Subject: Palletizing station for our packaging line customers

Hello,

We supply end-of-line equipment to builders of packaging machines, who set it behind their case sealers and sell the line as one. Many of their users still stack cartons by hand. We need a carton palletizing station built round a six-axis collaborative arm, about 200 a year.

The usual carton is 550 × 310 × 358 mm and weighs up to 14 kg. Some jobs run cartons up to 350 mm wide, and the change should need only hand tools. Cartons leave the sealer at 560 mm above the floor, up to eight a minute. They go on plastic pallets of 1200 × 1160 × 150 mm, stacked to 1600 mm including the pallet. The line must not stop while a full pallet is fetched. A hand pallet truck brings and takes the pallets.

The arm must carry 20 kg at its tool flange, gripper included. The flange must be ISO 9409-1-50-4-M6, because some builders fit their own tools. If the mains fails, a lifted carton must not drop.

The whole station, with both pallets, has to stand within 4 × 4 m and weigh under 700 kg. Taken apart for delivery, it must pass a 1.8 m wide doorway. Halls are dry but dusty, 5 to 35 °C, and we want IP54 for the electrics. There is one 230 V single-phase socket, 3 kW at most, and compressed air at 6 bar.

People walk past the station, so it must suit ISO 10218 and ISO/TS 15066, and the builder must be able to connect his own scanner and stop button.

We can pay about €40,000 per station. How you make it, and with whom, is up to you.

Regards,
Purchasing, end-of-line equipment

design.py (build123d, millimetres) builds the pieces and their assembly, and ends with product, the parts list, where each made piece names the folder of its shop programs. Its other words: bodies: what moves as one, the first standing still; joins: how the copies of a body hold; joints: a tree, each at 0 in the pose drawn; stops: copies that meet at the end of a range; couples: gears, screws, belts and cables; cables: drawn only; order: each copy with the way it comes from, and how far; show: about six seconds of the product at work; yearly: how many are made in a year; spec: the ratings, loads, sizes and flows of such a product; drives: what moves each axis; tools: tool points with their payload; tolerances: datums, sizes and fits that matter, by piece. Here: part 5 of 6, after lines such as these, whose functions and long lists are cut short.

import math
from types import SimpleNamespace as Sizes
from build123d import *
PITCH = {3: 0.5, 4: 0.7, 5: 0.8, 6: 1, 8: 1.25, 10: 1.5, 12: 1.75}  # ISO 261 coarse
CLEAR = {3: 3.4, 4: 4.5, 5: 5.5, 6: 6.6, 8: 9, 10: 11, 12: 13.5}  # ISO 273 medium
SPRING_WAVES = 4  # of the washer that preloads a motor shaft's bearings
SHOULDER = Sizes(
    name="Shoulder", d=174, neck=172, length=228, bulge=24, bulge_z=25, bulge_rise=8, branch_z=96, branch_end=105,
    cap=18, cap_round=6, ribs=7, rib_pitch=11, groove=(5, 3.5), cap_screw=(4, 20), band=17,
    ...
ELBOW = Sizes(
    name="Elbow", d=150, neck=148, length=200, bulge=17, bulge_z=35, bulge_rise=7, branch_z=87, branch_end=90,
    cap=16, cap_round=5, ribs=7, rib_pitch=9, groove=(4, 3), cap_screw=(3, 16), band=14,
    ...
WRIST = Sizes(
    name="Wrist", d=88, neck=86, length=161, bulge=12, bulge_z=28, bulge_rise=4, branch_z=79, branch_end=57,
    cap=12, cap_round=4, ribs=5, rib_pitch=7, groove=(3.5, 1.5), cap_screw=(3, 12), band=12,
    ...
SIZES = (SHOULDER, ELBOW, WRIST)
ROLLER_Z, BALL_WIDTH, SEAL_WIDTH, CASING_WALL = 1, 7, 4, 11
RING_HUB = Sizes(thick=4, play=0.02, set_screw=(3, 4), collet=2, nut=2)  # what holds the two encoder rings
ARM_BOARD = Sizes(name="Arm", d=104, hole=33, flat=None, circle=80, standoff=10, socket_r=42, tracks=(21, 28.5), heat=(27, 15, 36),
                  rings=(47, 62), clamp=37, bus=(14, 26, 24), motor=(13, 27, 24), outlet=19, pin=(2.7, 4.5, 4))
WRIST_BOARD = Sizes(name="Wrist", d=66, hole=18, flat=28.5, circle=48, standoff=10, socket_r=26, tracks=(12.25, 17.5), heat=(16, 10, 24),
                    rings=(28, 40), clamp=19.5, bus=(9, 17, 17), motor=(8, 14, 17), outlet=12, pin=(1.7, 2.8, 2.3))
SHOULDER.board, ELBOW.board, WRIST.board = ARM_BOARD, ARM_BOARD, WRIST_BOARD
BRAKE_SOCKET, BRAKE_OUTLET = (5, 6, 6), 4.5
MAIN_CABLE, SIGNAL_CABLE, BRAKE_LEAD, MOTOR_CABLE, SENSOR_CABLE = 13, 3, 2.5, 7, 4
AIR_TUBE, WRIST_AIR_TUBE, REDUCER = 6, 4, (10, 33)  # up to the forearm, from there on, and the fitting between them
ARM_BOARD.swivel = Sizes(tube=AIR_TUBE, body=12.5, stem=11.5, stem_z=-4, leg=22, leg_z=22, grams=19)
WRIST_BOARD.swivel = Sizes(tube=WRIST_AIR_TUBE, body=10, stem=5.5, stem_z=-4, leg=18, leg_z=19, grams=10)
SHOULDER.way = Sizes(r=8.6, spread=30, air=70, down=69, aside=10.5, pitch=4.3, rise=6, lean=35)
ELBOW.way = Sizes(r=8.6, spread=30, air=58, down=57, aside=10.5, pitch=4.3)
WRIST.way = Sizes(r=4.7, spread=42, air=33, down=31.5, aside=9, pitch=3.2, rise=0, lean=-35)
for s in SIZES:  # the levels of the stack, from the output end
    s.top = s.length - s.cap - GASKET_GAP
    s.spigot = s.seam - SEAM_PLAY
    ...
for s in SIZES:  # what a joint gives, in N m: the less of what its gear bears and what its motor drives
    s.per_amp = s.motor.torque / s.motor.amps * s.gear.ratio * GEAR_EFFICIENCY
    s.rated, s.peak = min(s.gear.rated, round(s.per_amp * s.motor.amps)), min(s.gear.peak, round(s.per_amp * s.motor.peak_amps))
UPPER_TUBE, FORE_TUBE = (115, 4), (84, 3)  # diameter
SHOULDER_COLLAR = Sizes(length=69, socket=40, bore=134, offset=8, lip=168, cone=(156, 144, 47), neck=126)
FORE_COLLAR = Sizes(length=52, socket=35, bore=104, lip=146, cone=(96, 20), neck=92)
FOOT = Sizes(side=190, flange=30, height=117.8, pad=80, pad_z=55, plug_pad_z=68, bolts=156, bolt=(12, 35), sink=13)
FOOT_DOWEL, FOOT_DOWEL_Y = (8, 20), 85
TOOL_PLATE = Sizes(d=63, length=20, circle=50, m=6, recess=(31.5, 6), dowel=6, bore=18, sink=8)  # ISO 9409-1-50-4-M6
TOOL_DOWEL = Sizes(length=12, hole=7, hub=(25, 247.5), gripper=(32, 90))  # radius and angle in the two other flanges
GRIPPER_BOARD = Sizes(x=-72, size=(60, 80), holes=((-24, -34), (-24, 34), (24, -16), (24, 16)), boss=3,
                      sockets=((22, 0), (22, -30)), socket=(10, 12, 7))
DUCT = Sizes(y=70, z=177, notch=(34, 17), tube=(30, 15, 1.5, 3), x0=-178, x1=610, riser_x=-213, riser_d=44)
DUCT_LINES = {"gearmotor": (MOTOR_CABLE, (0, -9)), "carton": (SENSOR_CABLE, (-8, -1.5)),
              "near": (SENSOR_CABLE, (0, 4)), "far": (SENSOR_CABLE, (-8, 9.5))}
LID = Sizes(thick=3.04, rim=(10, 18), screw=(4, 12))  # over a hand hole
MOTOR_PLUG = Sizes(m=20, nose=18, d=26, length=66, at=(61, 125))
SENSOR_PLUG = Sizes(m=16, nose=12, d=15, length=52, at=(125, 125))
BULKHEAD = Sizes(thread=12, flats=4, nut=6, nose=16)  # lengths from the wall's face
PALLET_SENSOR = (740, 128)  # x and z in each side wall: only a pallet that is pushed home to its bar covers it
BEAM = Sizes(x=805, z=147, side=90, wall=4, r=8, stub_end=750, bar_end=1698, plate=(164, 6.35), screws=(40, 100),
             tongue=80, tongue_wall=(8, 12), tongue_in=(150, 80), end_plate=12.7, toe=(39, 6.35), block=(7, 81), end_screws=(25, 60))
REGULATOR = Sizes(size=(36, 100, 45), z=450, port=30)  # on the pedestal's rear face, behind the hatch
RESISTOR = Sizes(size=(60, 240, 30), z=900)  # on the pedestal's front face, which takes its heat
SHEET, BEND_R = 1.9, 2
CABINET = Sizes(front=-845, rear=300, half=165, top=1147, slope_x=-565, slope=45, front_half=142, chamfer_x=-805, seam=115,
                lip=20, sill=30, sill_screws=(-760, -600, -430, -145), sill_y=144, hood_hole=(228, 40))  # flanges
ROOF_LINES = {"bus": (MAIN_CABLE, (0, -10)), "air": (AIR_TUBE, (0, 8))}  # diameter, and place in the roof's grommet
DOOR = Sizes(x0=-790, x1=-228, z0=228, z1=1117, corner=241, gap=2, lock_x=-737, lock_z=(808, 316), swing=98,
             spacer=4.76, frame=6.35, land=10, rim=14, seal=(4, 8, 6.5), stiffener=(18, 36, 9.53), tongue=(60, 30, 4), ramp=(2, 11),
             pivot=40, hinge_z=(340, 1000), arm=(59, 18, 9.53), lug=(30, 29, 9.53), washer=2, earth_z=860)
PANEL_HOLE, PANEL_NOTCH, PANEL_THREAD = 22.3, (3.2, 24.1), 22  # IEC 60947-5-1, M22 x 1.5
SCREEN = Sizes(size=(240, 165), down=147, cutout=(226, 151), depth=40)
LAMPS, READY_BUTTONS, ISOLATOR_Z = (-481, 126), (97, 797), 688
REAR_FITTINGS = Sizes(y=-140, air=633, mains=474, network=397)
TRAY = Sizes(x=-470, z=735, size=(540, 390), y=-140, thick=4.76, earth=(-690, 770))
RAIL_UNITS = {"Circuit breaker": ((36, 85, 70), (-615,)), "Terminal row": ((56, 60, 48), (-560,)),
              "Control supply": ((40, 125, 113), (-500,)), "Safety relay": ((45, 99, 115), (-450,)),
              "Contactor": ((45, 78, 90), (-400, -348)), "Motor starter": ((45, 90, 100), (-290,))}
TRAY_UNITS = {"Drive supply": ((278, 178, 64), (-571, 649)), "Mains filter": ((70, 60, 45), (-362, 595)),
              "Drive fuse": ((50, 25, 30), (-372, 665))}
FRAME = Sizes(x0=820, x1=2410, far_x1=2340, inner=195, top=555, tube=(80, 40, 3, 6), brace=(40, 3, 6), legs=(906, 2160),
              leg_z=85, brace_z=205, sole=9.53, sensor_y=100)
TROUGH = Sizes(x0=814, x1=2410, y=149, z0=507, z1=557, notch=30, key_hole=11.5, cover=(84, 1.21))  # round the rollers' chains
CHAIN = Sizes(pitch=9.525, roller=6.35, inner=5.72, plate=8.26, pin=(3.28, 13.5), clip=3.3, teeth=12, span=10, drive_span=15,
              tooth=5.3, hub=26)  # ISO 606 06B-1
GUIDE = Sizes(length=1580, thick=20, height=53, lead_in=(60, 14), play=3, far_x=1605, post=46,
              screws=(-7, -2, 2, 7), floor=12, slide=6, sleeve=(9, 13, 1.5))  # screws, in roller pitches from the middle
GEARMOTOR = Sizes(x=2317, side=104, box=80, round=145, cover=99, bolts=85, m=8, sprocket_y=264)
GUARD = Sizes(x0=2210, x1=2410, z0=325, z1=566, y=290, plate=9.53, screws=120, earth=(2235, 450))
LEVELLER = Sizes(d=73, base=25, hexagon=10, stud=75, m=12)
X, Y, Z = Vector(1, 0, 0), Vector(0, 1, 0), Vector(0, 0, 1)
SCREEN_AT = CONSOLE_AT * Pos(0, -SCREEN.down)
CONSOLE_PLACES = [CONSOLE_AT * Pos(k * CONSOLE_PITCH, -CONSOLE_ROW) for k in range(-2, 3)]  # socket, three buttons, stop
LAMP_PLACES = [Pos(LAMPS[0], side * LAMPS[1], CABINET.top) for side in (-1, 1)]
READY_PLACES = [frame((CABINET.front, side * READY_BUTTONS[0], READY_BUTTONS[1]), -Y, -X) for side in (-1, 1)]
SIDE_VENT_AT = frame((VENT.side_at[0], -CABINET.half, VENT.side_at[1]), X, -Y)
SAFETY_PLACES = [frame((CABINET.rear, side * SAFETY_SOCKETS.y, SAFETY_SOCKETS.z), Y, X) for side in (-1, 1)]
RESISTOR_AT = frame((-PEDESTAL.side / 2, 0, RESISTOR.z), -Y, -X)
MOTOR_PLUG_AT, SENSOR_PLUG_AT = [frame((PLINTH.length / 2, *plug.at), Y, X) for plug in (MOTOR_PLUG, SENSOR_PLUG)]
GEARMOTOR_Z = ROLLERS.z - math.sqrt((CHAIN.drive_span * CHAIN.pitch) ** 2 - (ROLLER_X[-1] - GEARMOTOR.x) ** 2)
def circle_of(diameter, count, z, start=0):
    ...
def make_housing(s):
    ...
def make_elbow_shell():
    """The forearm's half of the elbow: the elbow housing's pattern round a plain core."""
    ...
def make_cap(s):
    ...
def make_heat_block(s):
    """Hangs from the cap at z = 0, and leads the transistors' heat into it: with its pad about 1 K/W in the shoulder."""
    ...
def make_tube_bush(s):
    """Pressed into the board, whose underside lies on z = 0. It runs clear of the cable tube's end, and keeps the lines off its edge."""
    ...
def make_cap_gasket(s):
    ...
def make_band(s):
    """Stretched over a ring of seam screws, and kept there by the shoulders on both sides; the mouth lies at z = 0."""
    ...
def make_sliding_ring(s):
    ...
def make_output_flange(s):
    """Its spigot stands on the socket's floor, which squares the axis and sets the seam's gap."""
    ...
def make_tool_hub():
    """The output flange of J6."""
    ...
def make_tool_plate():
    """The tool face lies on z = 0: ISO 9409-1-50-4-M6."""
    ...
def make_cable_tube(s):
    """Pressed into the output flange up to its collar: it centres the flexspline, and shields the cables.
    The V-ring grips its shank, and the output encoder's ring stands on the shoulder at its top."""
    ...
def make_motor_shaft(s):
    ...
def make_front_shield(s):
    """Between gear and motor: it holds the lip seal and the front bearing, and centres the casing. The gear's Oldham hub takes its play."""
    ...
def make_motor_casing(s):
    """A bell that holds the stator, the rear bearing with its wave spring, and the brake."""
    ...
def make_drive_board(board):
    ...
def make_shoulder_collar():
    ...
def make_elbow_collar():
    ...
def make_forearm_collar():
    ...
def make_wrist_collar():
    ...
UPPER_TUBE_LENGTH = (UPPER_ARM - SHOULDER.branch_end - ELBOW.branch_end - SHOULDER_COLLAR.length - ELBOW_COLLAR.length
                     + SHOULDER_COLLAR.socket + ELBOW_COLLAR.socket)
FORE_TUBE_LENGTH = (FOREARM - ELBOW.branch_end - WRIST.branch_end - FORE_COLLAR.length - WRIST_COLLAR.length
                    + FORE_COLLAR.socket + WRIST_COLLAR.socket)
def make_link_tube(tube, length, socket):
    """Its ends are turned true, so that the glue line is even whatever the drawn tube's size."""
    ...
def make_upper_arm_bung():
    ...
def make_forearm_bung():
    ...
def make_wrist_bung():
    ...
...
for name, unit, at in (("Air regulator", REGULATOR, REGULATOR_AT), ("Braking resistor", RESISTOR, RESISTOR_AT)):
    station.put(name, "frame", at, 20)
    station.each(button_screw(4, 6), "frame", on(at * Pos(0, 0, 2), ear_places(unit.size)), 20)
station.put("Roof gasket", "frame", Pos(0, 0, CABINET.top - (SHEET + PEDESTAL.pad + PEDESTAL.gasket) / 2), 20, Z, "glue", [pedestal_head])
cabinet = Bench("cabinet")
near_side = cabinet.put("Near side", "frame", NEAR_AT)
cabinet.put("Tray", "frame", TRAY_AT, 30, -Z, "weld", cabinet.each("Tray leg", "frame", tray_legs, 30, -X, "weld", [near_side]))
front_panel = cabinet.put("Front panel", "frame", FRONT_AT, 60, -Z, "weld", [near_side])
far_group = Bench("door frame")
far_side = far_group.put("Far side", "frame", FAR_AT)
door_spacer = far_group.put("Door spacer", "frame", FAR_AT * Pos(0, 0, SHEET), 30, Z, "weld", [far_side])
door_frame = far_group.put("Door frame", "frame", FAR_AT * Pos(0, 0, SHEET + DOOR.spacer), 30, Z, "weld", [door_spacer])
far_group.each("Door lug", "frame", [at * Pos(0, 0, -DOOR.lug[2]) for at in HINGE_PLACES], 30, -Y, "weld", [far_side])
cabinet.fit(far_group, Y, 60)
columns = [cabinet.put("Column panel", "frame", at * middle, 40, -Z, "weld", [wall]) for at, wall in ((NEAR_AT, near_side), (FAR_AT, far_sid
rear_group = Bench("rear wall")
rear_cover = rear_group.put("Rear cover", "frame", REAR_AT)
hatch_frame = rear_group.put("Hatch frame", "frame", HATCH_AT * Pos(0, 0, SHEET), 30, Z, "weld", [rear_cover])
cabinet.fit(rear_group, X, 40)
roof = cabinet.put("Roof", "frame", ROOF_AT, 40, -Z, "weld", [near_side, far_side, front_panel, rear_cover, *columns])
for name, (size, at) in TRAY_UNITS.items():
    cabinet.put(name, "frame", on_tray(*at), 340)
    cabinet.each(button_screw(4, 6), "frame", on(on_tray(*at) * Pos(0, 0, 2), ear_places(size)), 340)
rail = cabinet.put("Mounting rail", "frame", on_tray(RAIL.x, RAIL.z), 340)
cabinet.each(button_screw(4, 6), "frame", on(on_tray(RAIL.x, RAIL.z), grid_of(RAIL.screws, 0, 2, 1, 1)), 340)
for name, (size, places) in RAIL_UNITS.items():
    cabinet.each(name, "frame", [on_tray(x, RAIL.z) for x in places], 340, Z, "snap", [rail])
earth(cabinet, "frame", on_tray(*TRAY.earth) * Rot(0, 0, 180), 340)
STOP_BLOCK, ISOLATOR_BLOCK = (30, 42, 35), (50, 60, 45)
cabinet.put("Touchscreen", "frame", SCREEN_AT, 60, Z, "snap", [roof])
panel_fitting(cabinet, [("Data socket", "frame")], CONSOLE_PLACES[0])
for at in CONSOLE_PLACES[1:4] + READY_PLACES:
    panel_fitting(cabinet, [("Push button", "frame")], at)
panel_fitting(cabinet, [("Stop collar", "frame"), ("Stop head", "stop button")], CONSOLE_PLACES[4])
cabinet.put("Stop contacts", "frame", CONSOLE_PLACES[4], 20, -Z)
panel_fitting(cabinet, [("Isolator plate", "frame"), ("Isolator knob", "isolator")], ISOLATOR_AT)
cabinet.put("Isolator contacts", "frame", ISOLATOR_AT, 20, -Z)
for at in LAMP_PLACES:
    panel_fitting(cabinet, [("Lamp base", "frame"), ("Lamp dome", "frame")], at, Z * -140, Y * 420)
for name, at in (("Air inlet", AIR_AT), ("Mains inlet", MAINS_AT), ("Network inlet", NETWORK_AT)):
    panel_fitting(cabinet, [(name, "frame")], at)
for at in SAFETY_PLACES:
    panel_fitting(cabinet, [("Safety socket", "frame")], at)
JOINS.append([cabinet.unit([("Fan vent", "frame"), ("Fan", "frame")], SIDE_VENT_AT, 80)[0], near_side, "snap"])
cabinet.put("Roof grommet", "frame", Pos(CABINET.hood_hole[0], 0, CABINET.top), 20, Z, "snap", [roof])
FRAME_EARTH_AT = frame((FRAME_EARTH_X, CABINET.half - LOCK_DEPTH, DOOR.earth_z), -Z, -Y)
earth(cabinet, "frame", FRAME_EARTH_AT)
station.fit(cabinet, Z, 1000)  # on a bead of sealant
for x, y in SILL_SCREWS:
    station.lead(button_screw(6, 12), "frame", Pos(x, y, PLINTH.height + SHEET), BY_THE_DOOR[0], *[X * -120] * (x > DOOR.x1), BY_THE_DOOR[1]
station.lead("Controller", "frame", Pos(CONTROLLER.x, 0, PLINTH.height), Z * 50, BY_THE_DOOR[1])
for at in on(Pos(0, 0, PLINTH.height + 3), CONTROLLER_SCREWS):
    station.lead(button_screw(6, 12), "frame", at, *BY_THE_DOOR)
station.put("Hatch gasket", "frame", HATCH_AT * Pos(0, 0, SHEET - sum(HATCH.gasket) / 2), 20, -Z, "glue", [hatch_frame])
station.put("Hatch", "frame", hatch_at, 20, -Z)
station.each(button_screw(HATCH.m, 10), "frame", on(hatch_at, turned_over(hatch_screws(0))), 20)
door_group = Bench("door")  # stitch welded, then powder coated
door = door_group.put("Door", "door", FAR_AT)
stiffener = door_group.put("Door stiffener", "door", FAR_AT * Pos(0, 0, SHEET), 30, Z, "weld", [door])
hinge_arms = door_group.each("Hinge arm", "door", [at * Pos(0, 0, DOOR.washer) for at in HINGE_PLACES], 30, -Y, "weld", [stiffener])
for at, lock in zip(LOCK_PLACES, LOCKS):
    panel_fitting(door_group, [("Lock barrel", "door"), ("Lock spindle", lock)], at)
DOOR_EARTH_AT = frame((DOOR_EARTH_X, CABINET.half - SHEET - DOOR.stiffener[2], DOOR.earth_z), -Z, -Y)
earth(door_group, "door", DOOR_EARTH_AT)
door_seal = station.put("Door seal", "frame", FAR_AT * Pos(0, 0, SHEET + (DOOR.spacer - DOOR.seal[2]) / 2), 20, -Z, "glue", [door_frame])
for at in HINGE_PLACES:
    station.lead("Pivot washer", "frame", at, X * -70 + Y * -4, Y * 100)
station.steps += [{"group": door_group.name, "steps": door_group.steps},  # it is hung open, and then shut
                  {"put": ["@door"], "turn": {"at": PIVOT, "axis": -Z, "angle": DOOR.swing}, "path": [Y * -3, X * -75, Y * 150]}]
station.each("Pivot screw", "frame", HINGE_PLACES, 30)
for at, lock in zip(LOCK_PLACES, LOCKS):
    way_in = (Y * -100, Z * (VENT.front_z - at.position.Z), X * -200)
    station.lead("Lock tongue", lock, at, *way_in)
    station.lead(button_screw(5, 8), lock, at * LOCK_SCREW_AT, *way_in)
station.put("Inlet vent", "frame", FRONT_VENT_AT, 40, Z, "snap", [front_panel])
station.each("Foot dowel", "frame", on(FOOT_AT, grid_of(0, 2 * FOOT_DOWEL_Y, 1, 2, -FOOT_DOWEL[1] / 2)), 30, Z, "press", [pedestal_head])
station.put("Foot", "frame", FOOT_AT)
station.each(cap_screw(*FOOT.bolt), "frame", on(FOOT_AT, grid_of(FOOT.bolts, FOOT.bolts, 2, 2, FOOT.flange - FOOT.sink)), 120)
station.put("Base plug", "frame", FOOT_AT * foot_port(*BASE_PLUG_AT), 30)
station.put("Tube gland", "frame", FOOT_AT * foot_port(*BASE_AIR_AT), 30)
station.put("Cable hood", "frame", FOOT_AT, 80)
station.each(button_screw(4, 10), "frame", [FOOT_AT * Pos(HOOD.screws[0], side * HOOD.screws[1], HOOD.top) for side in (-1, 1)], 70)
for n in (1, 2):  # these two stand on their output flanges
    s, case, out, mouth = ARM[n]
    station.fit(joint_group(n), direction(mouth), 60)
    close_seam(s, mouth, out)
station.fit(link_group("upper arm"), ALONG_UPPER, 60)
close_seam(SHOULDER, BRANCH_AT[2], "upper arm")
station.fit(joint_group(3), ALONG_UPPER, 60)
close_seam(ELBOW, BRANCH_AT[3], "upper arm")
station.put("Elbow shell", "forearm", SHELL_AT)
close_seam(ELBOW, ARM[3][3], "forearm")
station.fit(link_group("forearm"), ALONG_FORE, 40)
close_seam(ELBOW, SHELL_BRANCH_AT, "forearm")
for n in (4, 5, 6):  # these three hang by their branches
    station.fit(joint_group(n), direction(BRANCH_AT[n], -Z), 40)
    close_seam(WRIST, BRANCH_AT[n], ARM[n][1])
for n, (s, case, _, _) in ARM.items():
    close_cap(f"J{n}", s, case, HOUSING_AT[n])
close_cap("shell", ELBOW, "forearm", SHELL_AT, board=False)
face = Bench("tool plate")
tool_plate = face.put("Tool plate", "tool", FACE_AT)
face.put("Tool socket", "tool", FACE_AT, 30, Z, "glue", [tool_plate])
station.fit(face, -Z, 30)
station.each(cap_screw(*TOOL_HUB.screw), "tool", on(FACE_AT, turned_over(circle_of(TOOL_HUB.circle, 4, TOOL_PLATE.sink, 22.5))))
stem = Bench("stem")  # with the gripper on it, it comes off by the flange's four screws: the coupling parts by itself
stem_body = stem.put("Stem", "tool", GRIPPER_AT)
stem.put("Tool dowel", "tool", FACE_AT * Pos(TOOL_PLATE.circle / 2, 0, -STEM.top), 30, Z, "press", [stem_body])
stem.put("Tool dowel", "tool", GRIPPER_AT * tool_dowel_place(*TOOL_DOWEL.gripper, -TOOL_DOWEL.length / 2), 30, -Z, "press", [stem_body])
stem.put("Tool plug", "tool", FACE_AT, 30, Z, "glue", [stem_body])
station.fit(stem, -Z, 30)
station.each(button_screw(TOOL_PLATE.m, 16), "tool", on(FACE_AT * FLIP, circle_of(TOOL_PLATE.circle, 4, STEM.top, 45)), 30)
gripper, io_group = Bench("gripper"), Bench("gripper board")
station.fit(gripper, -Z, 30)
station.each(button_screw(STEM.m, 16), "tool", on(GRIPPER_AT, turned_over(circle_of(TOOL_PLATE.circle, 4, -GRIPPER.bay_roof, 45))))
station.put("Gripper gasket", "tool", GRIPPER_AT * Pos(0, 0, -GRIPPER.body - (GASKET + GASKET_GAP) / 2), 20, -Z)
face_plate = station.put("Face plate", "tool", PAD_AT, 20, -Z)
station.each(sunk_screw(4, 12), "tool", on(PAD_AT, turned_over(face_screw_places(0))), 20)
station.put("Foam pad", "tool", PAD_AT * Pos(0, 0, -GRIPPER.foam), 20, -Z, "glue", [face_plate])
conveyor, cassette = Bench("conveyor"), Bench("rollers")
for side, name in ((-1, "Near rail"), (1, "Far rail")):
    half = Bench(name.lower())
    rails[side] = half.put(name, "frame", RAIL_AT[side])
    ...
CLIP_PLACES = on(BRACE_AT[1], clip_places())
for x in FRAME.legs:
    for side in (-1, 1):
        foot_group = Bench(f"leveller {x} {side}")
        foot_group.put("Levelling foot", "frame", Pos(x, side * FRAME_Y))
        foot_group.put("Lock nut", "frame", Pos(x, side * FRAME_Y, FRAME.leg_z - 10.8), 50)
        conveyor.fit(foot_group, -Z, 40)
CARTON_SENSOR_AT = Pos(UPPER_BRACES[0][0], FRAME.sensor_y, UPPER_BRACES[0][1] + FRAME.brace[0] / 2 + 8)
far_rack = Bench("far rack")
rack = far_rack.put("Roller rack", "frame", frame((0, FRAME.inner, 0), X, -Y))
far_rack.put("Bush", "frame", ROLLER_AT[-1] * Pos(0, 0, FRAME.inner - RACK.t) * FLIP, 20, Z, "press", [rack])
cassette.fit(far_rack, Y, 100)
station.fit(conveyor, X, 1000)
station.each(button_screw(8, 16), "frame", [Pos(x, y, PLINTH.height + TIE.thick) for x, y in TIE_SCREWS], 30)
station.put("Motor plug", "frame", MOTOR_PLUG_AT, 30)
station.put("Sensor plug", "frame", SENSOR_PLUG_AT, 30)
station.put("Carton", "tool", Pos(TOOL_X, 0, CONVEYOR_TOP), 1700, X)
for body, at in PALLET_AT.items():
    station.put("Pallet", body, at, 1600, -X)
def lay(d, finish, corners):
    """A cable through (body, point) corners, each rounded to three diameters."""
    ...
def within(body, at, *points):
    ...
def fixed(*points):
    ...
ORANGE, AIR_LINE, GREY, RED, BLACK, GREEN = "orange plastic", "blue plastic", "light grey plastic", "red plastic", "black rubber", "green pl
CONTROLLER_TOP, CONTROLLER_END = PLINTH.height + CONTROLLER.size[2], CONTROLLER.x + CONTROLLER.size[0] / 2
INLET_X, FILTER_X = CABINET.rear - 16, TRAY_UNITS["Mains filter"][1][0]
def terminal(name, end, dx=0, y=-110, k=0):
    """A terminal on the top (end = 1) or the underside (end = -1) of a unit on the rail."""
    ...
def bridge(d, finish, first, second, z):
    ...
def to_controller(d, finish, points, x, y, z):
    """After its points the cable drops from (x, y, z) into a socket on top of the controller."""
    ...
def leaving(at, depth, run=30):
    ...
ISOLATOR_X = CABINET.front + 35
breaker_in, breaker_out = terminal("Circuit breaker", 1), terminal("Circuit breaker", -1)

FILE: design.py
lay(9, GREY, fixed((ISOLATOR_X, 0, ISOLATOR_Z + ISOLATOR_BLOCK[1] / 2), (ISOLATOR_X, 0, 760), (-680, -80, 925), breaker_in + Z * 42, breaker_in))
lay(7, GREY, fixed(breaker_out, breaker_out - Z * 30, (-590, -50, 765), (FILTER_X - 20, -50, 595), (FILTER_X - 20, -95, 595)))
feed = terminal("Terminal row", -1, 12, -118)
lay(7, GREY, fixed((FILTER_X + 20, -95, 595), (FILTER_X + 20, -30, 595), (-535, -30, 775), feed - Z * 35, feed))
lay(7, GREY, fixed(terminal("Terminal row", -1, -8, -120), terminal("Terminal row", -1, -8, -120) - Z * 72))
bridge(5, GREY, terminal("Terminal row", 1, 10, -122), terminal("Control supply", 1, -8, -122), 925)
bridge(6, GREY, terminal("Terminal row", 1, -10), terminal("Motor starter", 1, 0, -95), 950)


def from_lug(body, at, *more):
    """The end of a ring terminal's barrel, and further points about the terminal."""
    return within(body, at, (19, 0, 2.5), *more)


# Earth: to the tray, which is welded to the cabinet, to the plinth, across the door's hinge, and from the gearmotor to its frame
to_tray, to_deck = terminal("Terminal row", -1, -22, -130), terminal("Terminal row", -1, -22, -105)
lay(3, GREEN, fixed(to_tray, (to_tray.X, to_tray.Y, TRAY.earth[1]), (TRAY.earth[0] + 19, TRAY.y + 2.5, TRAY.earth[1])))
lay(3, GREEN, from_lug("frame", DECK_EARTH_AT, (30, 0, 2.5), (30, 0, 550)) + fixed(to_deck - Z * 62, to_deck))
lay(3, GREEN, from_lug("door", DOOR_EARTH_AT, (110, 0, 8)) + from_lug("frame", FRAME_EARTH_AT, (110, 0, 8))[::-1])
lay(3, GREEN, from_lug("frame", CONVEYOR_EARTH_AT, (40, 0, 2.5), (40, 0, 35)) + fixed((GEARMOTOR.x - GEARMOTOR.side / 2, 200, GUARD.earth[1] - 40)))
# 48 V: through the fuse and both contactors to the controller, which switches the braking resistor, and back
contactor_in, contactor_out = terminal("Contactor", -1, 0, -100), terminal("Contactor", -1, 0, -95, 1)
(FUSE_X, FUSE_Z), FUSE_FACE = TRAY_UNITS["Drive fuse"][1], TRAY.y + TRAY_UNITS["Drive fuse"][0][2]
lay(8, RED, fixed((-432, -85, FUSE_Z), (FUSE_X - 13, -85, FUSE_Z), (FUSE_X - 13, FUSE_FACE, FUSE_Z)))
lay(8, RED, fixed((FUSE_X + 13, FUSE_FACE, FUSE_Z), (FUSE_X + 13, -65, FUSE_Z), contactor_in - Z * 45, contactor_in))
to_controller(8, BLACK, [(-470, -76, 580)], -470, -20, 580)
bridge(8, RED, terminal("Contactor", 1), terminal("Contactor", 1, k=1), 915)
to_controller(8, RED, [contactor_out, contactor_out - Z * 40], -310, -10, 700)
resistor_lead, resistor_switch = [(RESISTOR_AT * Pos(x, -RESISTOR.size[1] / 2, RESISTOR.size[2] / 2)).position for x in (-12, 15)]
to_controller(8, RED, [resistor_lead, resistor_lead - Z * 100], -290, 20, resistor_lead.Z - 100)
# 24 V and the stop circuit
supply_out, feedback = terminal("Control supply", -1, 0, -90), terminal("Safety relay", -1, 0, -70)
to_controller(5, BLACK, [supply_out, supply_out - Z * 20], -500, 0, 757)
bridge(4, BLACK, terminal("Control supply", 1, 10, -90), terminal("Safety relay", 1, 0, -90), 925)
stop_in = terminal("Safety relay", 1, 0, -70)
lay(4, "yellow plastic", fixed(*leaving(CONSOLE_PLACES[4], 12 + STOP_BLOCK[2]), (-680, -55, 940), stop_in + Z * 50, stop_in))
bridge(3, "yellow plastic", terminal("Safety relay", -1, 5, -128), terminal("Contactor", -1, -12, -128), 772)
bridge(3, "yellow plastic", terminal("Safety relay", -1, -5, -120), terminal("Contactor", -1, -12, -120, 1), 760)
bridge(4, "yellow plastic", terminal("Safety relay", 1, 0, -128), terminal("Motor starter", 1, 12, -128), 935)
to_controller(4, "yellow plastic", [feedback, feedback - Z * 25], -450, 0, 745)
reset_in, heat_in = terminal("Safety relay", 1, -15, -62), terminal("Safety relay", -1, 15, -62)
lay(3, "yellow plastic", fixed(*leaving(CONSOLE_PLACES[3], 30), (-680, -35, 915), (reset_in.X, -35, 915), reset_in + Z * 25, reset_in))
lay(3, "yellow plastic", fixed(resistor_switch, resistor_switch - Z * 12, (heat_in.X, resistor_switch.Y, resistor_switch.Z - 12), heat_in - Z * 22, heat_in))
for k, at in enumerate(SAFETY_PLACES):  # each carries two channels and the 24 V for a guard
    guard_in, x, low, high = terminal("Safety relay", 1, 15, -80 + 18 * k), -190 + 15 * k, 290 + 15 * k, 965
    lay(6, "yellow plastic", fixed(*leaving(at, 16, 30 + 20 * k), (200, -110, low), (x, -110, low), (x, guard_in.Y, 380),
                                   (x, guard_in.Y, high), (guard_in.X, guard_in.Y, high), guard_in))
# Console, lamps, fan, network and starter
to_controller(6, BLACK, leaving(SCREEN_AT, SCREEN.depth, 40), -600, 30, 900)
for k, at in enumerate(CONSOLE_PLACES[:3] + READY_PLACES):
    to_controller(3, BLACK, leaving(at, 30), -680 + 10 * k, 70, 720)
for k, at in enumerate(LAMP_PLACES):
    to_controller(3, BLACK, leaving(at, 20, 50), -560 + 10 * k, 70, 950)
to_controller(3, BLACK, leaving(SIDE_VENT_AT * Pos(50, 50), 56), -340, 100, 900)
starter_in, starter_out = terminal("Motor starter", -1, 12, -95), terminal("Motor starter", -1, -10, -80)
to_controller(3, BLACK, [starter_in, starter_in - Z * 25], -285, 45, 740)
lay(6, BLACK, fixed((INLET_X, REAR_FITTINGS.y, REAR_FITTINGS.network), (230, REAR_FITTINGS.y, REAR_FITTINGS.network),
                    (150, -110, REAR_FITTINGS.network), (CONTROLLER_END, -110, REAR_FITTINGS.network)))


def duct_y(line):
    return DUCT.y + DUCT_LINES[line][1][1]


def through_duct(line, *before):
    """From the points before it along the duct, to below the deck's grommet."""
    last = Vector(DUCT.riser_x, DUCT.y) + Vector(DUCT_LINES[line][1])
    return [*before, last + Z * DUCT.z], last


def from_socket(at, line):
    """From the back of one of the conveyor's sockets up to the duct's level."""
    return [*leaving(at, BULKHEAD.thread, 18), (765, duct_y(line), DUCT.z)]


# Under the deck, from the cabinet to the pallet sensors and to the conveyor's two sockets
sensor_ways = {line: [leaving(at, 55)[0], (PALLET_SENSOR[0], duct_y(line), PALLET_SENSOR[1]), (670, duct_y(line), DUCT.z)]
               for line, at in zip(("near", "far"), pallet_sensors)}
sensor_ways["carton"] = from_socket(SENSOR_PLUG_AT, "carton")
for line, before in sensor_ways.items():
    points, last = through_duct(line, *before)
    lay(SENSOR_CABLE, BLACK, fixed(*points, last + Z * 260, (CONTROLLER_END, last.Y, 260)))
points, last = through_duct("gearmotor", *from_socket(MOTOR_PLUG_AT, "gearmotor"))
lay(MOTOR_CABLE, GREY, fixed(*points, last + Z * 750, starter_out - Z * 45, starter_out))
# On the conveyor, from its plugs to the carton sensor and, in clips along the far long brace, to the gearmotor
lay(SENSOR_CABLE, BLACK, fixed(*leaving(CARTON_SENSOR_AT, 55, 14), (872, 192, 430), (872, 192, 160), (935, 170, SENSOR_PLUG.at[1]),
                               *leaving(SENSOR_PLUG_AT, -SENSOR_PLUG.length, -33)[::-1]))
front_clip, *_, rear_clip = [(at * Pos(0, *CLIP_AXIS)).position for at in CLIP_PLACES]
lay(MOTOR_CABLE, GREY, fixed((GEARMOTOR.x - GEARMOTOR.side / 2, rear_clip.Y, GEARMOTOR_Z), (2080, rear_clip.Y, GEARMOTOR_Z), (2080, rear_clip.Y, rear_clip.Z),
                             front_clip - X * 45, *leaving(MOTOR_PLUG_AT, -MOTOR_PLUG.length, -40)[::-1]))


# ================================================================ the assembly
def copies(name, piece):
    return [at * piece for at in PLACES[name]]


if __name__ == "__main__":
    assembly = Compound(children=[
        *copies("Deck", make_deck()),  # Deck
        *copies("Plinth rib", make_plinth_rib()),  # Plinth rib
        *copies("Cable duct", make_cable_duct()),  # Cable duct
        *copies("Plinth front", make_plinth_end()),  # Plinth front
        *copies("Plinth rear", make_plinth_end(MOTOR_PLUG, SENSOR_PLUG)),  # Plinth rear
        *copies("Anchor strip", make_anchor_strip()),  # Anchor strip
        *copies("Plinth side", make_plinth_side()),  # Plinth side
        *copies("Beam stub", make_beam_stub()),  # Beam stub
        *copies("Beam plate", make_beam_plate()),  # Beam plate
        *copies("Light sensor", make_sensor()),  # Light sensor
        *copies("Motor socket", make_bulkhead_socket(MOTOR_PLUG)),  # Motor socket
        *copies("Sensor socket", make_bulkhead_socket(SENSOR_PLUG)),  # Sensor socket
        *copies("Gland plate", make_gland_plate()),  # Gland plate
        *copies("Deck cover", make_deck_cover()),  # Deck cover
        *copies("Deck grommet", make_grommet(DUCT.riser_d, LID.thick, DUCT_LINES.values())),  # Deck grommet
        *copies("Tube gland", make_gland(AIR_TUBE)),  # Tube gland
        *copies("Earth lug", make_earth_lug()),  # Earth lug
        *copies("Button screw M4x6", make_button_screw(4, 6)),  # Button screw M4x6
        *copies("Deck plug", make_deck_plug()),  # Deck plug
        *copies("Locating bar", make_locating_bar()),  # Locating bar
        *copies("Bar tongue", make_bar_tongue()),  # Bar tongue
        *copies("Sunk screw M6x20", make_sunk_screw(6, 20)),  # Sunk screw M6x20
        *copies("Bar end plate", make_bar_end_plate()),  # Bar end plate

        *copies("Foot tongue", make_foot_tongue()),  # Foot tongue
        *copies("Bar toe", make_bar_toe()),  # Bar toe
        *copies("Pallet stop", make_frame_tube(BEAM.block[1] - BEAM.block[0])),  # Pallet stop
        *copies("Button screw M8x12", make_button_screw(8, 12)),  # Button screw M8x12
        *copies("Pedestal foot", make_pedestal_foot()),  # Pedestal foot
        *copies("Pedestal tube", make_pedestal_tube()),  # Pedestal tube
        *copies("Pedestal flange", make_pedestal_flange()),  # Pedestal flange
        *copies("Pedestal head", make_pedestal_head()),  # Pedestal head
        *copies("Cap screw M12x30", make_cap_screw(12, 30)),  # Cap screw M12x30
        *copies("Cap screw M12x25", make_cap_screw(12, 25)),  # Cap screw M12x25
        *copies("Air regulator", make_tray_unit(REGULATOR.size)),  # Air regulator
        *copies("Braking resistor", make_tray_unit(RESISTOR.size)),  # Braking resistor
        *copies("Roof gasket", make_roof_gasket()),  # Roof gasket
        *copies("Near side", make_near_side()),  # Near side
        *copies("Tray leg", make_tray_leg()),  # Tray leg
        *copies("Tray", make_tray()),  # Tray
        *copies("Front panel", make_front_panel()),  # Front panel
        *copies("Far side", make_far_side()),  # Far side
        *copies("Door spacer", make_door_spacer()),  # Door spacer
        *copies("Door frame", make_door_frame()),  # Door frame
        *copies("Door lug", make_door_lug()),  # Door lug
        *copies("Column panel", make_column_panel()),  # Column panel
        *copies("Rear cover", make_rear_cover()),  # Rear cover
        *copies("Hatch frame", make_hatch_frame()),  # Hatch frame
        *copies("Roof", make_roof()),  # Roof
        *copies("Drive supply", make_tray_unit(TRAY_UNITS["Drive supply"][0])),  # Drive supply
        *copies("Mains filter", make_tray_unit(TRAY_UNITS["Mains filter"][0])),  # Mains filter
        *copies("Drive fuse", make_tray_unit(TRAY_UNITS["Drive fuse"][0])),  # Drive fuse
        *copies("Mounting rail", make_mounting_rail()),  # Mounting rail
        *copies("Circuit breaker", make_rail_unit(RAIL_UNITS["Circuit breaker"][0])),  # Circuit breaker
        *copies("Terminal row", make_rail_unit(RAIL_UNITS["Terminal row"][0])),  # Terminal row
        *copies("Control supply", make_rail_unit(RAIL_UNITS["Control supply"][0])),  # Control supply
        *copies("Safety relay", make_rail_unit(RAIL_UNITS["Safety relay"][0])),  # Safety relay
        *copies("Contactor", make_rail_unit(RAIL_UNITS["Contactor"][0])),  # Contactor
        *copies("Motor starter", make_rail_unit(RAIL_UNITS["Motor starter"][0])),  # Motor starter
        *copies("Touchscreen", make_touchscreen()),  # Touchscreen
        *copies("Data socket", make_data_socket()),  # Data socket
        *copies("Panel nut", make_nut(PANEL_THREAD, 27, 5)),  # Panel nut
        *copies("Push button", make_push_button()),  # Push button
        *copies("Stop collar", make_stop_collar()),  # Stop collar
        *copies("Stop head", make_stop_head()),  # Stop head
        *copies("Stop contacts", make_contact_block(STOP_BLOCK)),  # Stop contacts
        *copies("Isolator plate", make_isolator_plate()),  # Isolator plate
        *copies("Isolator knob", make_isolator_knob()),  # Isolator knob
        *copies("Isolator contacts", make_contact_block(ISOLATOR_BLOCK)),  # Isolator contacts
        *copies("Lamp base", make_lamp_base()),  # Lamp base
        *copies("Lamp dome", make_lamp_dome()),  # Lamp dome
        *copies("Air inlet", make_air_inlet()),  # Air inlet
        *copies("Mains inlet", make_rear_fitting(25, 65)),  # Mains inlet
        *copies("Network inlet", make_rear_fitting(22, 65)),  # Network inlet
        *copies("Safety socket", make_safety_socket()),  # Safety socket
        *copies("Fan vent", make_vent()),  # Fan vent
        *copies("Fan", make_fan()),  # Fan
        *copies("Roof grommet", make_grommet(CABINET.hood_hole[1], SHEET, ROOF_LINES.values())),  # Roof grommet
        *copies("Button screw M6x12", make_button_screw(6, 12)),  # Button screw M6x12
        *copies("Controller", make_controller()),  # Controller
        *copies("Hatch gasket", make_hatch_gasket()),  # Hatch gasket
        *copies("Hatch", make_hatch()),  # Hatch
        *copies("Button screw M5x10", make_button_screw(5, 10)),  # Button screw M5x10
        *copies("Door", make_door()),  # Door
        *copies("Door stiffener", make_door_stiffener()),  # Door stiffener
        *copies("Hinge arm", make_hinge_arm()),  # Hinge arm
        *copies("Lock barrel", make_lock_barrel()),  # Lock barrel
        *copies("Lock spindle", make_lock_spindle()),  # Lock spindle
        *copies("Door seal", make_door_seal()),  # Door seal
        *copies("Pivot washer", make_sleeve(16, 8.4, DOOR.washer)),  # Pivot washer
        *copies("Pivot screw", make_pivot_screw()),  # Pivot screw
        *copies("Lock tongue", make_lock_tongue()),  # Lock tongue
        *copies("Button screw M5x8", make_button_screw(5, 8)),  # Button screw M5x8
        *copies("Inlet vent", make_vent()),  # Inlet vent
        *copies("Foot dowel", make_dowel(*FOOT_DOWEL)),  # Foot dowel
        *copies("Foot", make_foot()),  # Foot
        *copies("Cap screw M12x35", make_cap_screw(12, 35)),  # Cap screw M12x35
        *copies("Base plug", make_base_plug()),  # Base plug
        *copies("Cable hood", make_cable_hood()),  # Cable hood
        *copies("Button screw M4x10", make_button_screw(4, 10)),  # Button screw M4x10
        *copies("Shoulder sliding ring", make_sliding_ring(SHOULDER)),  # Shoulder sliding ring
        *copies("Shoulder housing", make_housing(SHOULDER)),  # Shoulder housing
        *copies("Shoulder output bearing outer ring", make_roller_outer_ring(SHOULDER)),  # Shoulder output bearing outer ring
        *copies("Shoulder output bearing inner ring", make_roller_inner_ring(SHOULDER)),  # Shoulder output bearing inner ring
        *copies("Cap screw M5x25", make_cap_screw(5, 25)),  # Cap screw M5x25
        *copies("Shoulder output flange", make_output_flange(SHOULDER)),  # Shoulder output flange
        *copies("Shoulder cable tube", make_cable_tube(SHOULDER)),  # Shoulder cable tube
        *copies("Seam dowel 6", make_dowel(*SHOULDER.dowel[:2])),  # Seam dowel 6
        *copies("Shoulder flexspline", make_flexspline(SHOULDER)),  # Shoulder flexspline
        *copies("Shoulder V-ring", make_v_ring(SHOULDER)),  # Shoulder V-ring
        *copies("Shoulder circular spline", make_circular_spline(SHOULDER)),  # Shoulder circular spline
        *copies("Shoulder motor casing", make_motor_casing(SHOULDER)),  # Shoulder motor casing
        *copies("Shoulder stator stack", make_stator_stack(SHOULDER)),  # Shoulder stator stack
        *copies("Shoulder stator windings", make_stator_windings(SHOULDER)),  # Shoulder stator windings
        *copies("Shoulder wave spring", make_wave_spring(SHOULDER)),  # Shoulder wave spring
        *copies("Shoulder motor shaft", make_motor_shaft(SHOULDER)),  # Shoulder motor shaft
        *copies("Shoulder rotor", make_rotor(SHOULDER)),  # Shoulder rotor
        *copies("Shoulder ball bearing inner ring", make_ball_inner_ring(SHOULDER)),  # Shoulder ball bearing inner ring
        *copies("Shoulder ball bearing outer ring", make_ball_outer_ring(SHOULDER)),  # Shoulder ball bearing outer ring
        *copies("Shoulder front shield", make_front_shield(SHOULDER)),  # Shoulder front shield
        *copies("Shoulder lip seal", make_lip_seal(SHOULDER)),  # Shoulder lip seal
        *copies("Shoulder wave generator", make_wave_generator(SHOULDER)),  # Shoulder wave generator
        *copies("Set screw M4", make_set_screw(*SHOULDER.gear.set_screw)),  # Set screw M4
        *copies("Shoulder brake", make_brake_body(SHOULDER)),  # Shoulder brake
        *copies("Shoulder brake disc", make_brake_disc(SHOULDER)),  # Shoulder brake disc
        *copies("Cap screw M4x25", make_cap_screw(4, 25)),  # Cap screw M4x25
        *copies("Shoulder motor encoder ring", make_motor_encoder_ring(SHOULDER)),  # Shoulder motor encoder ring
        *copies("Cap screw M8x45", make_cap_screw(8, 45)),  # Cap screw M8x45
        *copies("Shoulder output encoder ring", make_output_encoder_ring(SHOULDER)),  # Shoulder output encoder ring
        *copies("Shoulder encoder nut", make_encoder_nut(SHOULDER)),  # Shoulder encoder nut
        *copies("Arm standoff", make_standoff(ARM_BOARD.standoff)),  # Arm standoff
        *copies("Arm drive board", make_drive_board(ARM_BOARD)),  # Arm drive board
        *copies("Arm bus plug", make_socket(ARM_BOARD.bus)),  # Arm bus plug
        *copies("Arm motor plug", make_socket(ARM_BOARD.motor)),  # Arm motor plug
        *copies("Brake plug", make_socket(BRAKE_SOCKET)),  # Brake plug
        *copies("Read head", make_read_head()),  # Read head
        *copies("Arm tube bush", make_tube_bush(SHOULDER)),  # Arm tube bush
        *copies("Arm swivel", make_swivel(ARM_BOARD)),  # Arm swivel
        *copies("Button screw M3x6", make_button_screw(3, 6)),  # Button screw M3x6
        *copies("Sunk screw M6x16", make_sunk_screw(6, 16)),  # Sunk screw M6x16
        *copies("Foot band", make_band(SHOULDER)),  # Foot band
        *copies("Shoulder band", make_band(SHOULDER)),  # Shoulder band
        *copies("Shoulder collar", make_shoulder_collar()),  # Shoulder collar
        *copies("Upper arm tube", make_link_tube(UPPER_TUBE, UPPER_TUBE_LENGTH, SHOULDER_COLLAR.socket)),  # Upper arm tube
        *copies("Upper arm bung", make_upper_arm_bung()),  # Upper arm bung
        *copies("Elbow collar", make_elbow_collar()),  # Elbow collar
        *copies("Elbow housing", make_housing(ELBOW)),  # Elbow housing
        *copies("Elbow output bearing outer ring", make_roller_outer_ring(ELBOW)),  # Elbow output bearing outer ring
        *copies("Elbow output bearing inner ring", make_roller_inner_ring(ELBOW)),  # Elbow output bearing inner ring
        *copies("Cap screw M5x20", make_cap_screw(5, 20)),  # Cap screw M5x20
        *copies("Elbow output flange", make_output_flange(ELBOW)),  # Elbow output flange
        *copies("Elbow cable tube", make_cable_tube(ELBOW)),  # Elbow cable tube
        *copies("Elbow flexspline", make_flexspline(ELBOW)),  # Elbow flexspline
        *copies("Cap screw M10x25", make_cap_screw(10, 25)),  # Cap screw M10x25
        *copies("Elbow V-ring", make_v_ring(ELBOW)),  # Elbow V-ring
        *copies("Elbow circular spline", make_circular_spline(ELBOW)),  # Elbow circular spline
        *copies("Elbow motor casing", make_motor_casing(ELBOW)),  # Elbow motor casing
        *copies("Elbow stator stack", make_stator_stack(ELBOW)),  # Elbow stator stack
        *copies("Elbow stator windings", make_stator_windings(ELBOW)),  # Elbow stator windings
        *copies("Elbow wave spring", make_wave_spring(ELBOW)),  # Elbow wave spring
        *copies("Elbow motor shaft", make_motor_shaft(ELBOW)),  # Elbow motor shaft
        *copies("Elbow rotor", make_rotor(ELBOW)),  # Elbow rotor
        *copies("Elbow ball bearing inner ring", make_ball_inner_ring(ELBOW)),  # Elbow ball bearing inner ring
        *copies("Elbow ball bearing outer ring", make_ball_outer_ring(ELBOW)),  # Elbow ball bearing outer ring
        *copies("Elbow front shield", make_front_shield(ELBOW)),  # Elbow front shield
        *copies("Elbow lip seal", make_lip_seal(ELBOW)),  # Elbow lip seal
        *copies("Elbow wave generator", make_wave_generator(ELBOW)),  # Elbow wave generator
        *copies("Elbow brake", make_brake_body(ELBOW)),  # Elbow brake
        *copies("Elbow brake disc", make_brake_disc(ELBOW)),  # Elbow brake disc
        *copies("Cap screw M4x20", make_cap_screw(4, 20)),  # Cap screw M4x20
        *copies("Elbow motor encoder ring", make_motor_encoder_ring(ELBOW)),  # Elbow motor encoder ring
        *copies("Cap screw M6x40", make_cap_screw(6, 40)),  # Cap screw M6x40
        *copies("Elbow output encoder ring", make_output_encoder_ring(ELBOW)),  # Elbow output encoder ring
        *copies("Elbow encoder nut", make_encoder_nut(ELBOW)),  # Elbow encoder nut
        *copies("Sunk screw M5x16", make_sunk_screw(5, 16)),  # Sunk screw M5x16
        *copies("Elbow band", make_band(ELBOW)),  # Elbow band
        *copies("Elbow sliding ring", make_sliding_ring(ELBOW)),  # Elbow sliding ring
        *copies("Elbow shell", make_elbow_shell()),  # Elbow shell
        *copies("Forearm collar", make_forearm_collar()),  # Forearm collar
        *copies("Forearm tube", make_link_tube(FORE_TUBE, FORE_TUBE_LENGTH, FORE_COLLAR.socket)),  # Forearm tube
        *copies("Forearm bung", make_forearm_bung()),  # Forearm bung
        *copies("Air reducer", make_reducer()),  # Air reducer
        *copies("Wrist bung", make_wrist_bung()),  # Wrist bung
        *copies("Wrist collar", make_wrist_collar()),  # Wrist collar
        *copies("Wrist housing", make_housing(WRIST)),  # Wrist housing
        *copies("Wrist output bearing outer ring", make_roller_outer_ring(WRIST)),  # Wrist output bearing outer ring
        *copies("Wrist output bearing inner ring", make_roller_inner_ring(WRIST)),  # Wrist output bearing inner ring
        *copies("Cap screw M3x16", make_cap_screw(3, 16)),  # Cap screw M3x16
        *copies("Wrist output flange", make_output_flange(WRIST)),  # Wrist output flange
        *copies("Wrist cable tube", make_cable_tube(WRIST)),  # Wrist cable tube
        *copies("Seam dowel 4", make_dowel(*WRIST.dowel[:2])),  # Seam dowel 4
        *copies("Wrist flexspline", make_flexspline(WRIST)),  # Wrist flexspline
        *copies("Wrist V-ring", make_v_ring(WRIST)),  # Wrist V-ring
        *copies("Cap screw M5x12", make_cap_screw(5, 12)),  # Cap screw M5x12
        *copies("Wrist circular spline", make_circular_spline(WRIST)),  # Wrist circular spline
        *copies("Wrist motor casing", make_motor_casing(WRIST)),  # Wrist motor casing
        *copies("Wrist stator stack", make_stator_stack(WRIST)),  # Wrist stator stack
        *copies("Wrist stator windings", make_stator_windings(WRIST)),  # Wrist stator windings
        *copies("Wrist wave spring", make_wave_spring(WRIST)),  # Wrist wave spring
        *copies("Wrist motor shaft", make_motor_shaft(WRIST)),  # Wrist motor shaft
        *copies("Wrist rotor", make_rotor(WRIST)),  # Wrist rotor
        *copies("Wrist ball bearing inner ring", make_ball_inner_ring(WRIST)),  # Wrist ball bearing inner ring
        *copies("Wrist ball bearing outer ring", make_ball_outer_ring(WRIST)),  # Wrist ball bearing outer ring
        *copies("Wrist front shield", make_front_shield(WRIST)),  # Wrist front shield
        *copies("Wrist lip seal", make_lip_seal(WRIST)),  # Wrist lip seal
        *copies("Wrist wave generator", make_wave_generator(WRIST)),  # Wrist wave generator
        *copies("Set screw M3", make_set_screw(*WRIST.gear.set_screw)),  # Set screw M3
        *copies("Wrist brake", make_brake_body(WRIST)),  # Wrist brake
        *copies("Wrist brake disc", make_brake_disc(WRIST)),  # Wrist brake disc
        *copies("Wrist motor encoder ring", make_motor_encoder_ring(WRIST)),  # Wrist motor encoder ring
        *copies("Cap screw M3x20", make_cap_screw(3, 20)),  # Cap screw M3x20
        *copies("Wrist output encoder ring", make_output_encoder_ring(WRIST)),  # Wrist output encoder ring
        *copies("Wrist encoder nut", make_encoder_nut(WRIST)),  # Wrist encoder nut
        *copies("Wrist standoff", make_standoff(WRIST_BOARD.standoff)),  # Wrist standoff
        *copies("Wrist drive board", make_drive_board(WRIST_BOARD)),  # Wrist drive board
        *copies("Wrist bus plug", make_socket(WRIST_BOARD.bus)),  # Wrist bus plug
        *copies("Wrist motor plug", make_socket(WRIST_BOARD.motor)),  # Wrist motor plug
        *copies("Wrist tube bush", make_tube_bush(WRIST)),  # Wrist tube bush
        *copies("Wrist swivel", make_swivel(WRIST_BOARD)),  # Wrist swivel
        *copies("Sunk screw M4x12", make_sunk_screw(4, 12)),  # Sunk screw M4x12
        *copies("Wrist band", make_band(WRIST)),  # Wrist band
        *copies("Wrist sliding ring", make_sliding_ring(WRIST)),  # Wrist sliding ring
        *copies("Tool hub", make_tool_hub()),  # Tool hub
        *copies("Shoulder cap gasket", make_cap_gasket(SHOULDER)),  # Shoulder cap gasket
        *copies("Shoulder cap", make_cap(SHOULDER)),  # Shoulder cap
        *copies("Shoulder heat block", make_heat_block(SHOULDER)),  # Shoulder heat block
        *copies("Sunk screw M4x25", make_sunk_screw(4, 25)),  # Sunk screw M4x25
        *copies("Arm gap pad", make_gap_pad(ARM_BOARD)),  # Arm gap pad
        *copies("Elbow cap gasket", make_cap_gasket(ELBOW)),  # Elbow cap gasket
        *copies("Elbow cap", make_cap(ELBOW)),  # Elbow cap
        *copies("Elbow heat block", make_heat_block(ELBOW)),  # Elbow heat block
        *copies("Sunk screw M3x25", make_sunk_screw(3, 25)),  # Sunk screw M3x25
        *copies("Wrist fuse", make_wrist_fuse()),  # Wrist fuse
        *copies("Wrist cap gasket", make_cap_gasket(WRIST)),  # Wrist cap gasket
        *copies("Wrist cap", make_cap(WRIST)),  # Wrist cap
        *copies("Wrist heat block", make_heat_block(WRIST)),  # Wrist heat block
        *copies("Sunk screw M3x20", make_sunk_screw(3, 20)),  # Sunk screw M3x20
        *copies("Wrist gap pad", make_gap_pad(WRIST_BOARD)),  # Wrist gap pad
        *copies("Cap screw M3x12", make_cap_screw(3, 12)),  # Cap screw M3x12
        *copies("Tool plate", make_tool_plate()),  # Tool plate
        *copies("Tool socket", make_tool_socket()),  # Tool socket
        *copies("Stem", make_stem()),  # Stem
        *copies("Tool plug", make_tool_plug()),  # Tool plug
        *copies("Tool dowel", make_dowel(TOOL_PLATE.dowel, TOOL_DOWEL.length)),  # Tool dowel
        *copies("Button screw M6x16", make_button_screw(6, 16)),  # Button screw M6x16
        *copies("Gripper body", make_gripper_body()),  # Gripper body
        *copies("Ejector", make_ejector()),  # Ejector
        *copies("Gauge plug", make_gauge_plug()),  # Gauge plug
        *copies("Silencer", make_silencer()),  # Silencer
        *copies("Gripper board", make_gripper_board()),  # Gripper board
        *copies("Gripper plug", make_socket(GRIPPER_BOARD.socket)),  # Gripper plug
        *copies("Button screw M3x8", make_button_screw(3, 8)),  # Button screw M3x8
        *copies("Button screw M8x16", make_button_screw(8, 16)),  # Button screw M8x16
        *copies("Gripper gasket", make_gripper_gasket()),  # Gripper gasket
        *copies("Face plate", make_face_plate()),  # Face plate
        *copies("Foam pad", make_foam_pad()),  # Foam pad
        *copies("Near rail", make_side_rail(-1, FRAME.x1)),  # Near rail
        *copies("Leg", make_frame_tube(LEG_LENGTH)),  # Leg
        *copies("Leg sole", make_leg_sole()),  # Leg sole
        *copies("Long brace", make_long_brace()),  # Long brace
        *copies("Cross brace", make_cross_brace()),  # Cross brace
        *copies("Far rail", make_side_rail(1, FRAME.far_x1)),  # Far rail
        *copies("Motor plate", make_motor_plate()),  # Motor plate
        *copies("Chain trough", make_chain_trough()),  # Chain trough
        *copies("Conveyor tie", make_conveyor_tie()),  # Conveyor tie
        *copies("Cable clip", make_cable_clip()),  # Cable clip
        *copies("Levelling foot", make_leveller()),  # Levelling foot
        *copies("Lock nut", make_nut(LEVELLER.m, 18, 10.8)),  # Lock nut
        *copies("Tube plug", make_tube_plug()),  # Tube plug
        *copies("Rivet nut", make_rivet_nut()),  # Rivet nut
        *copies("Roller rack", make_roller_rack()),  # Roller rack
        *copies("Bush", make_bush()),  # Bush
        *copies("Roller axle", make_roller_axle()),  # Roller axle
        *copies("Roller", make_roller()),  # Roller
        *copies("Drive roller", make_roller(driven=True)),  # Drive roller
        *copies("Roller chain", make_chain(CHAIN.span)),  # Roller chain
        *copies("Slot cover", make_slot_cover()),  # Slot cover
        *copies("Button screw M4x16", make_button_screw(4, 16)),  # Button screw M4x16
        *copies("Gearmotor", make_gearmotor()),  # Gearmotor
        *copies("Gearmotor shaft", make_gearmotor_shaft()),  # Gearmotor shaft
        *copies("Button screw M8x25", make_button_screw(8, 25)),  # Button screw M8x25
        *copies("Drive key", make_drive_key()),  # Drive key
        *copies("Drive sprocket", make_drive_sprocket()),  # Drive sprocket
        *copies("Set screw M5", make_set_screw(5, 6)),  # Set screw M5
        *copies("Drive chain", make_chain(CHAIN.drive_span)),  # Drive chain
        *copies("Chain guard", make_chain_guard()),  # Chain guard
        *copies("Button screw M4x8", make_button_screw(4, 8)),  # Button screw M4x8
        *copies("Cover spacer", make_sleeve(18, CLEAR[6], TROUGH.z1 - FRAME.top)),  # Cover spacer
        *copies("Chain cover", make_chain_cover()),  # Chain cover
        *copies("Stop bar", make_stop_bar()),  # Stop bar
        *copies("Guide spacer", make_sleeve(18, CLEAR[6], GUIDE.post)),  # Guide spacer
        *copies("Guide bracket", make_guide_bracket()),  # Guide bracket
        *copies("Guide", make_guide()),  # Guide
        *copies("Guide sleeve", make_guide_sleeve()),  # Guide sleeve
        *copies("Cap screw M6x20", make_cap_screw(6, 20)),  # Cap screw M6x20
        *copies("Cap screw M6x70", make_cap_screw(6, 70)),  # Cap screw M6x70
        *copies("Motor plug", make_cable_plug(MOTOR_PLUG)),  # Motor plug
        *copies("Sensor plug", make_cable_plug(SENSOR_PLUG)),  # Sensor plug
        *copies("Carton", make_carton()),  # Carton
        *copies("Pallet", make_pallet()),  # Pallet
    ])


# ================================================================ the product
PIECES = {}
SILVER, BLACK_PAINT, WHITE, DARK, LIGHT = "aluminium", "#1d1e1c paint", "#ecece8 paint", "#30312e paint", "#dededa paint"
WROUGHT, STEEL = "aluminium 6061-T6", "mild steel S235"


def made(material, finish, *names):
    for name in names:
        PIECES[name] = {"folder": name.lower().replace(" ", "_"), "material": material, "finish": finish}


def bought(name, sold_as, material, finish, grams, threads=(), **more):
    PIECES[name] = {"bought": sold_as, "material": material, "finish": finish, "grams": grams, **more}
    if threads:
        PIECES[name]["threads"] = list(threads)


def thread(male, d, at, depth, pitch=None, start=0):
    """A thread along -z of the place `at`."""
    return {"male": male, "d": d, "pitch": pitch or PITCH[d], "from": (at * Pos(0, 0, -start)).position, "to": (at * Pos(0, 0, -depth)).position}


def barrel_thread(depth):
    return [thread(True, PANEL_THREAD, Location(), depth, 1.5)]


for s in SIZES:
    k, r, g, m, b = s.name, s.roller, s.gear, s.motor, s.brake
    made("aluminium A356", SILVER, f"{k} housing")
    made(WROUGHT, SILVER, f"{k} cap", f"{k} output flange", f"{k} front shield", f"{k} motor casing", f"{k} heat block")
    made("alloy steel 42CrMo4", "bright steel", f"{k} motor shaft")
    made("stainless steel 304", "stainless steel", f"{k} cable tube")
    made("rubber NBR", "#9a9a98 plastic", f"{k} cap gasket")
    made("silicone", "#d2d2cf plastic", f"{k} band")
    made("acetal (POM)", "#b4b4b2 plastic", f"{k} sliding ring")
    sold_as = f"sealed, bolted crossed roller bearing {r.bore} x {r.d} x {r.width}, static {r.static} kN"
    bought(f"{k} output bearing outer ring", sold_as, "bearing steel", "ground steel", r.grams[0])
    bought(f"{k} output bearing inner ring", sold_as, "bearing steel", "ground steel", r.grams[1],
           [thread(False, r.m, at, r.width) for at in circle_of(r.inner, r.holes, r.width)])
    sold_as = f"strain wave reducer, hollow high-torque cup component set {g.size} with Oldham hub, {g.ratio} to 1, {g.rated} N m, peak {g.peak}"
    bought(f"{k} circular spline", sold_as, "cast iron", "grey steel", g.grams[0])
    bought(f"{k} flexspline", sold_as, "alloy steel", "bright steel", g.grams[1])
    bought(f"{k} wave generator", sold_as, "bearing steel", "bright steel", g.grams[2],
           [thread(False, g.set_screw[0], at, (g.hub[0] - s.shaft_end) / 2) for at in set_screw_places(s, g.hub[0])])
    sold_as = (f"frameless torque motor {m.d} x {m.stack}, bore {m.bore}, {m.torque} N m at {m.loss} W copper loss, 48 V {m.amps} A, "
               f"peak {m.peak_amps} A, {m.rpm} rpm, with thermistor")
    bought(f"{k} stator stack", sold_as, "laminated silicon steel", "steel", m.grams[0])
    bought(f"{k} stator windings", sold_as, "copper, potted", "copper", m.grams[1])
    bought(f"{k} rotor", sold_as, "steel ring with neodymium magnets", "nickel", m.grams[2])
    sold_as = f"ball bearing {s.ball.name}-2RS, {s.ball.bore} x {s.ball.d} x {BALL_WIDTH}"
    bought(f"{k} ball bearing inner ring", sold_as, "bearing steel", "ground steel", round(0.3 * s.ball.bore))
    bought(f"{k} ball bearing outer ring", sold_as, "bearing steel", "ground steel", round(0.4 * s.ball.d))
    bought(f"{k} lip seal", f"rotary shaft seal {s.ball.bore} x {s.ball.seal} x {SEAL_WIDTH}, type A, fkm", "rubber", "black rubber", 3)
    bought(f"{k} V-ring", f"axial shaft seal, V-ring for a {round(s.shank)} mm shaft, fkm", "rubber", "black rubber", round(s.shank / 15, 1))
    bought(f"{k} wave spring", "wave spring washer {} x {} x {}, {} high at {} N, {} waves".format(*s.ball.spring, SPRING_WAVES),
           "spring steel", "bright steel", round(s.ball.d ** 2 / 1800, 1), flexible=True)
    sold_as = f"hollow spring-applied brake {b.torque} N m, 48 V, {b.d} x {b.height}, with hand release lever"
    bought(f"{k} brake", sold_as, "steel", "zinc steel", b.grams[0], [thread(False, 3, at, 7) for at in circle_of(s.board.circle, 3, s.brake_top)])
    bought(f"{k} brake disc", sold_as, "steel with friction lining", "grey steel", b.grams[1])
    inner, outer = s.board.rings
    bought(f"{k} motor encoder ring", f"magnetic encoder ring {outer}, bore {s.ring_bore}, absolute 19 bit, with hub for two set screws",
           "steel", "blackened steel", round((outer ** 2 - s.ring_bore ** 2) * 0.033),
           [thread(False, RING_HUB.set_screw[0], at, (outer - s.ring_bore) / 2) for at in ring_screw_places(s, outer)])
    sold_as = f"magnetic encoder ring {inner}, bore {s.tube[0]}, absolute 19 bit, with collet clamp hub and nut"
    bought(f"{k} output encoder ring", sold_as, "steel", "blackened steel", round((inner ** 2 - s.tube[0] ** 2) * 0.014))
    bought(f"{k} encoder nut", sold_as, "steel", "bright steel", round((s.board.clamp ** 2 - (s.tube[0] + RING_HUB.collet) ** 2) * 0.011, 1))
made("aluminium A356", SILVER, "Elbow shell")
made(WROUGHT, SILVER, "Shoulder collar", "Elbow collar", "Forearm collar", "Wrist collar", "Tool hub", "Tool plate")
made(WROUGHT, BLACK_PAINT, "Foot", "Upper arm tube", "Forearm tube", "Stem", "Gripper body", "Face plate")
PIECES["Foot band"] = {**PIECES["Shoulder band"], "finish": "#1d1e1c plastic"}
made("ABS", "#1d1e1c plastic", "Cable hood")
made("rubber NBR", "black rubber", "Gripper gasket")
made("acetal (POM)", "white plastic", "Arm tube bush", "Wrist tube bush")
made("foam", "#d9cf86 plastic", "Foam pad")
made("foam", "black rubber", "Upper arm bung", "Forearm bung", "Wrist bung")
made("foam", "black rubber", "Door seal", "Hatch gasket", "Roof gasket")  # closed-cell EPDM with an adhesive back, squeezed by a quarter to a third
# Foam seals and flat gaskets are drawn as cut, with half of their squeeze in either face
made("FR4", "green", "Arm drive board", "Wrist drive board", "Gripper board")
made(STEEL, DARK, "Deck", "Plinth side", "Plinth front", "Plinth rear", "Plinth rib", "Anchor strip", "Beam stub", "Beam plate",
     "Cable duct", "Gland plate", "Deck cover", "Pedestal foot", "Pedestal tube", "Pedestal flange", "Pedestal head")
made(STEEL, "#c4c4c0 paint", "Locating bar", "Bar tongue", "Foot tongue", "Bar end plate", "Bar toe", "Pallet stop")
made("steel DC01", WHITE, "Roof", "Front panel", "Near side", "Far side", "Column panel", "Rear cover", "Door", "Hatch")
made(STEEL, WHITE, "Door lug", "Door spacer", "Door frame", "Door stiffener", "Hinge arm", "Hatch frame", "Tray", "Tray leg")
made(STEEL, LIGHT, "Near rail", "Far rail", "Leg", "Leg sole", "Long brace", "Cross brace", "Roller rack", "Motor plate", "Conveyor tie",
     "Slot cover", "Guide bracket")
made(STEEL, BLACK_PAINT, "Stop bar")
made("steel DC01", LIGHT, "Chain guard", "Chain trough", "Chain cover")
made("HDPE", "#8fe08a plastic", "Guide")

for name in PLACES:
    for kind, standard in (("Cap screw ", "ISO4762 "), ("Sunk screw ", "ISO10642 "), ("Button screw ", "ISO7380 ")):
        if name.startswith(kind):
            PIECES[name] = {"bought": name.replace(kind, standard)}
for name, standard in (("Set screw M3", "ISO4026 M3x4"), ("Set screw M4", "ISO4026 M4x6"), ("Set screw M5", "ISO4026 M5x6"),
                       ("Lock nut", "ISO4032 M12"), ("Foot dowel", "ISO2338 8x20"), ("Tool dowel", "ISO2338 6x12"),
                       ("Seam dowel 6", "ISO2338 6x12"), ("Seam dowel 4", "ISO2338 4x10")):
    PIECES[name] = {"bought": standard}
for name in (cap_screw(*FOOT.bolt), button_screw(4, 10), button_screw(TOOL_PLATE.m, 16)):
    PIECES[name]["finish"] = "blackened steel"
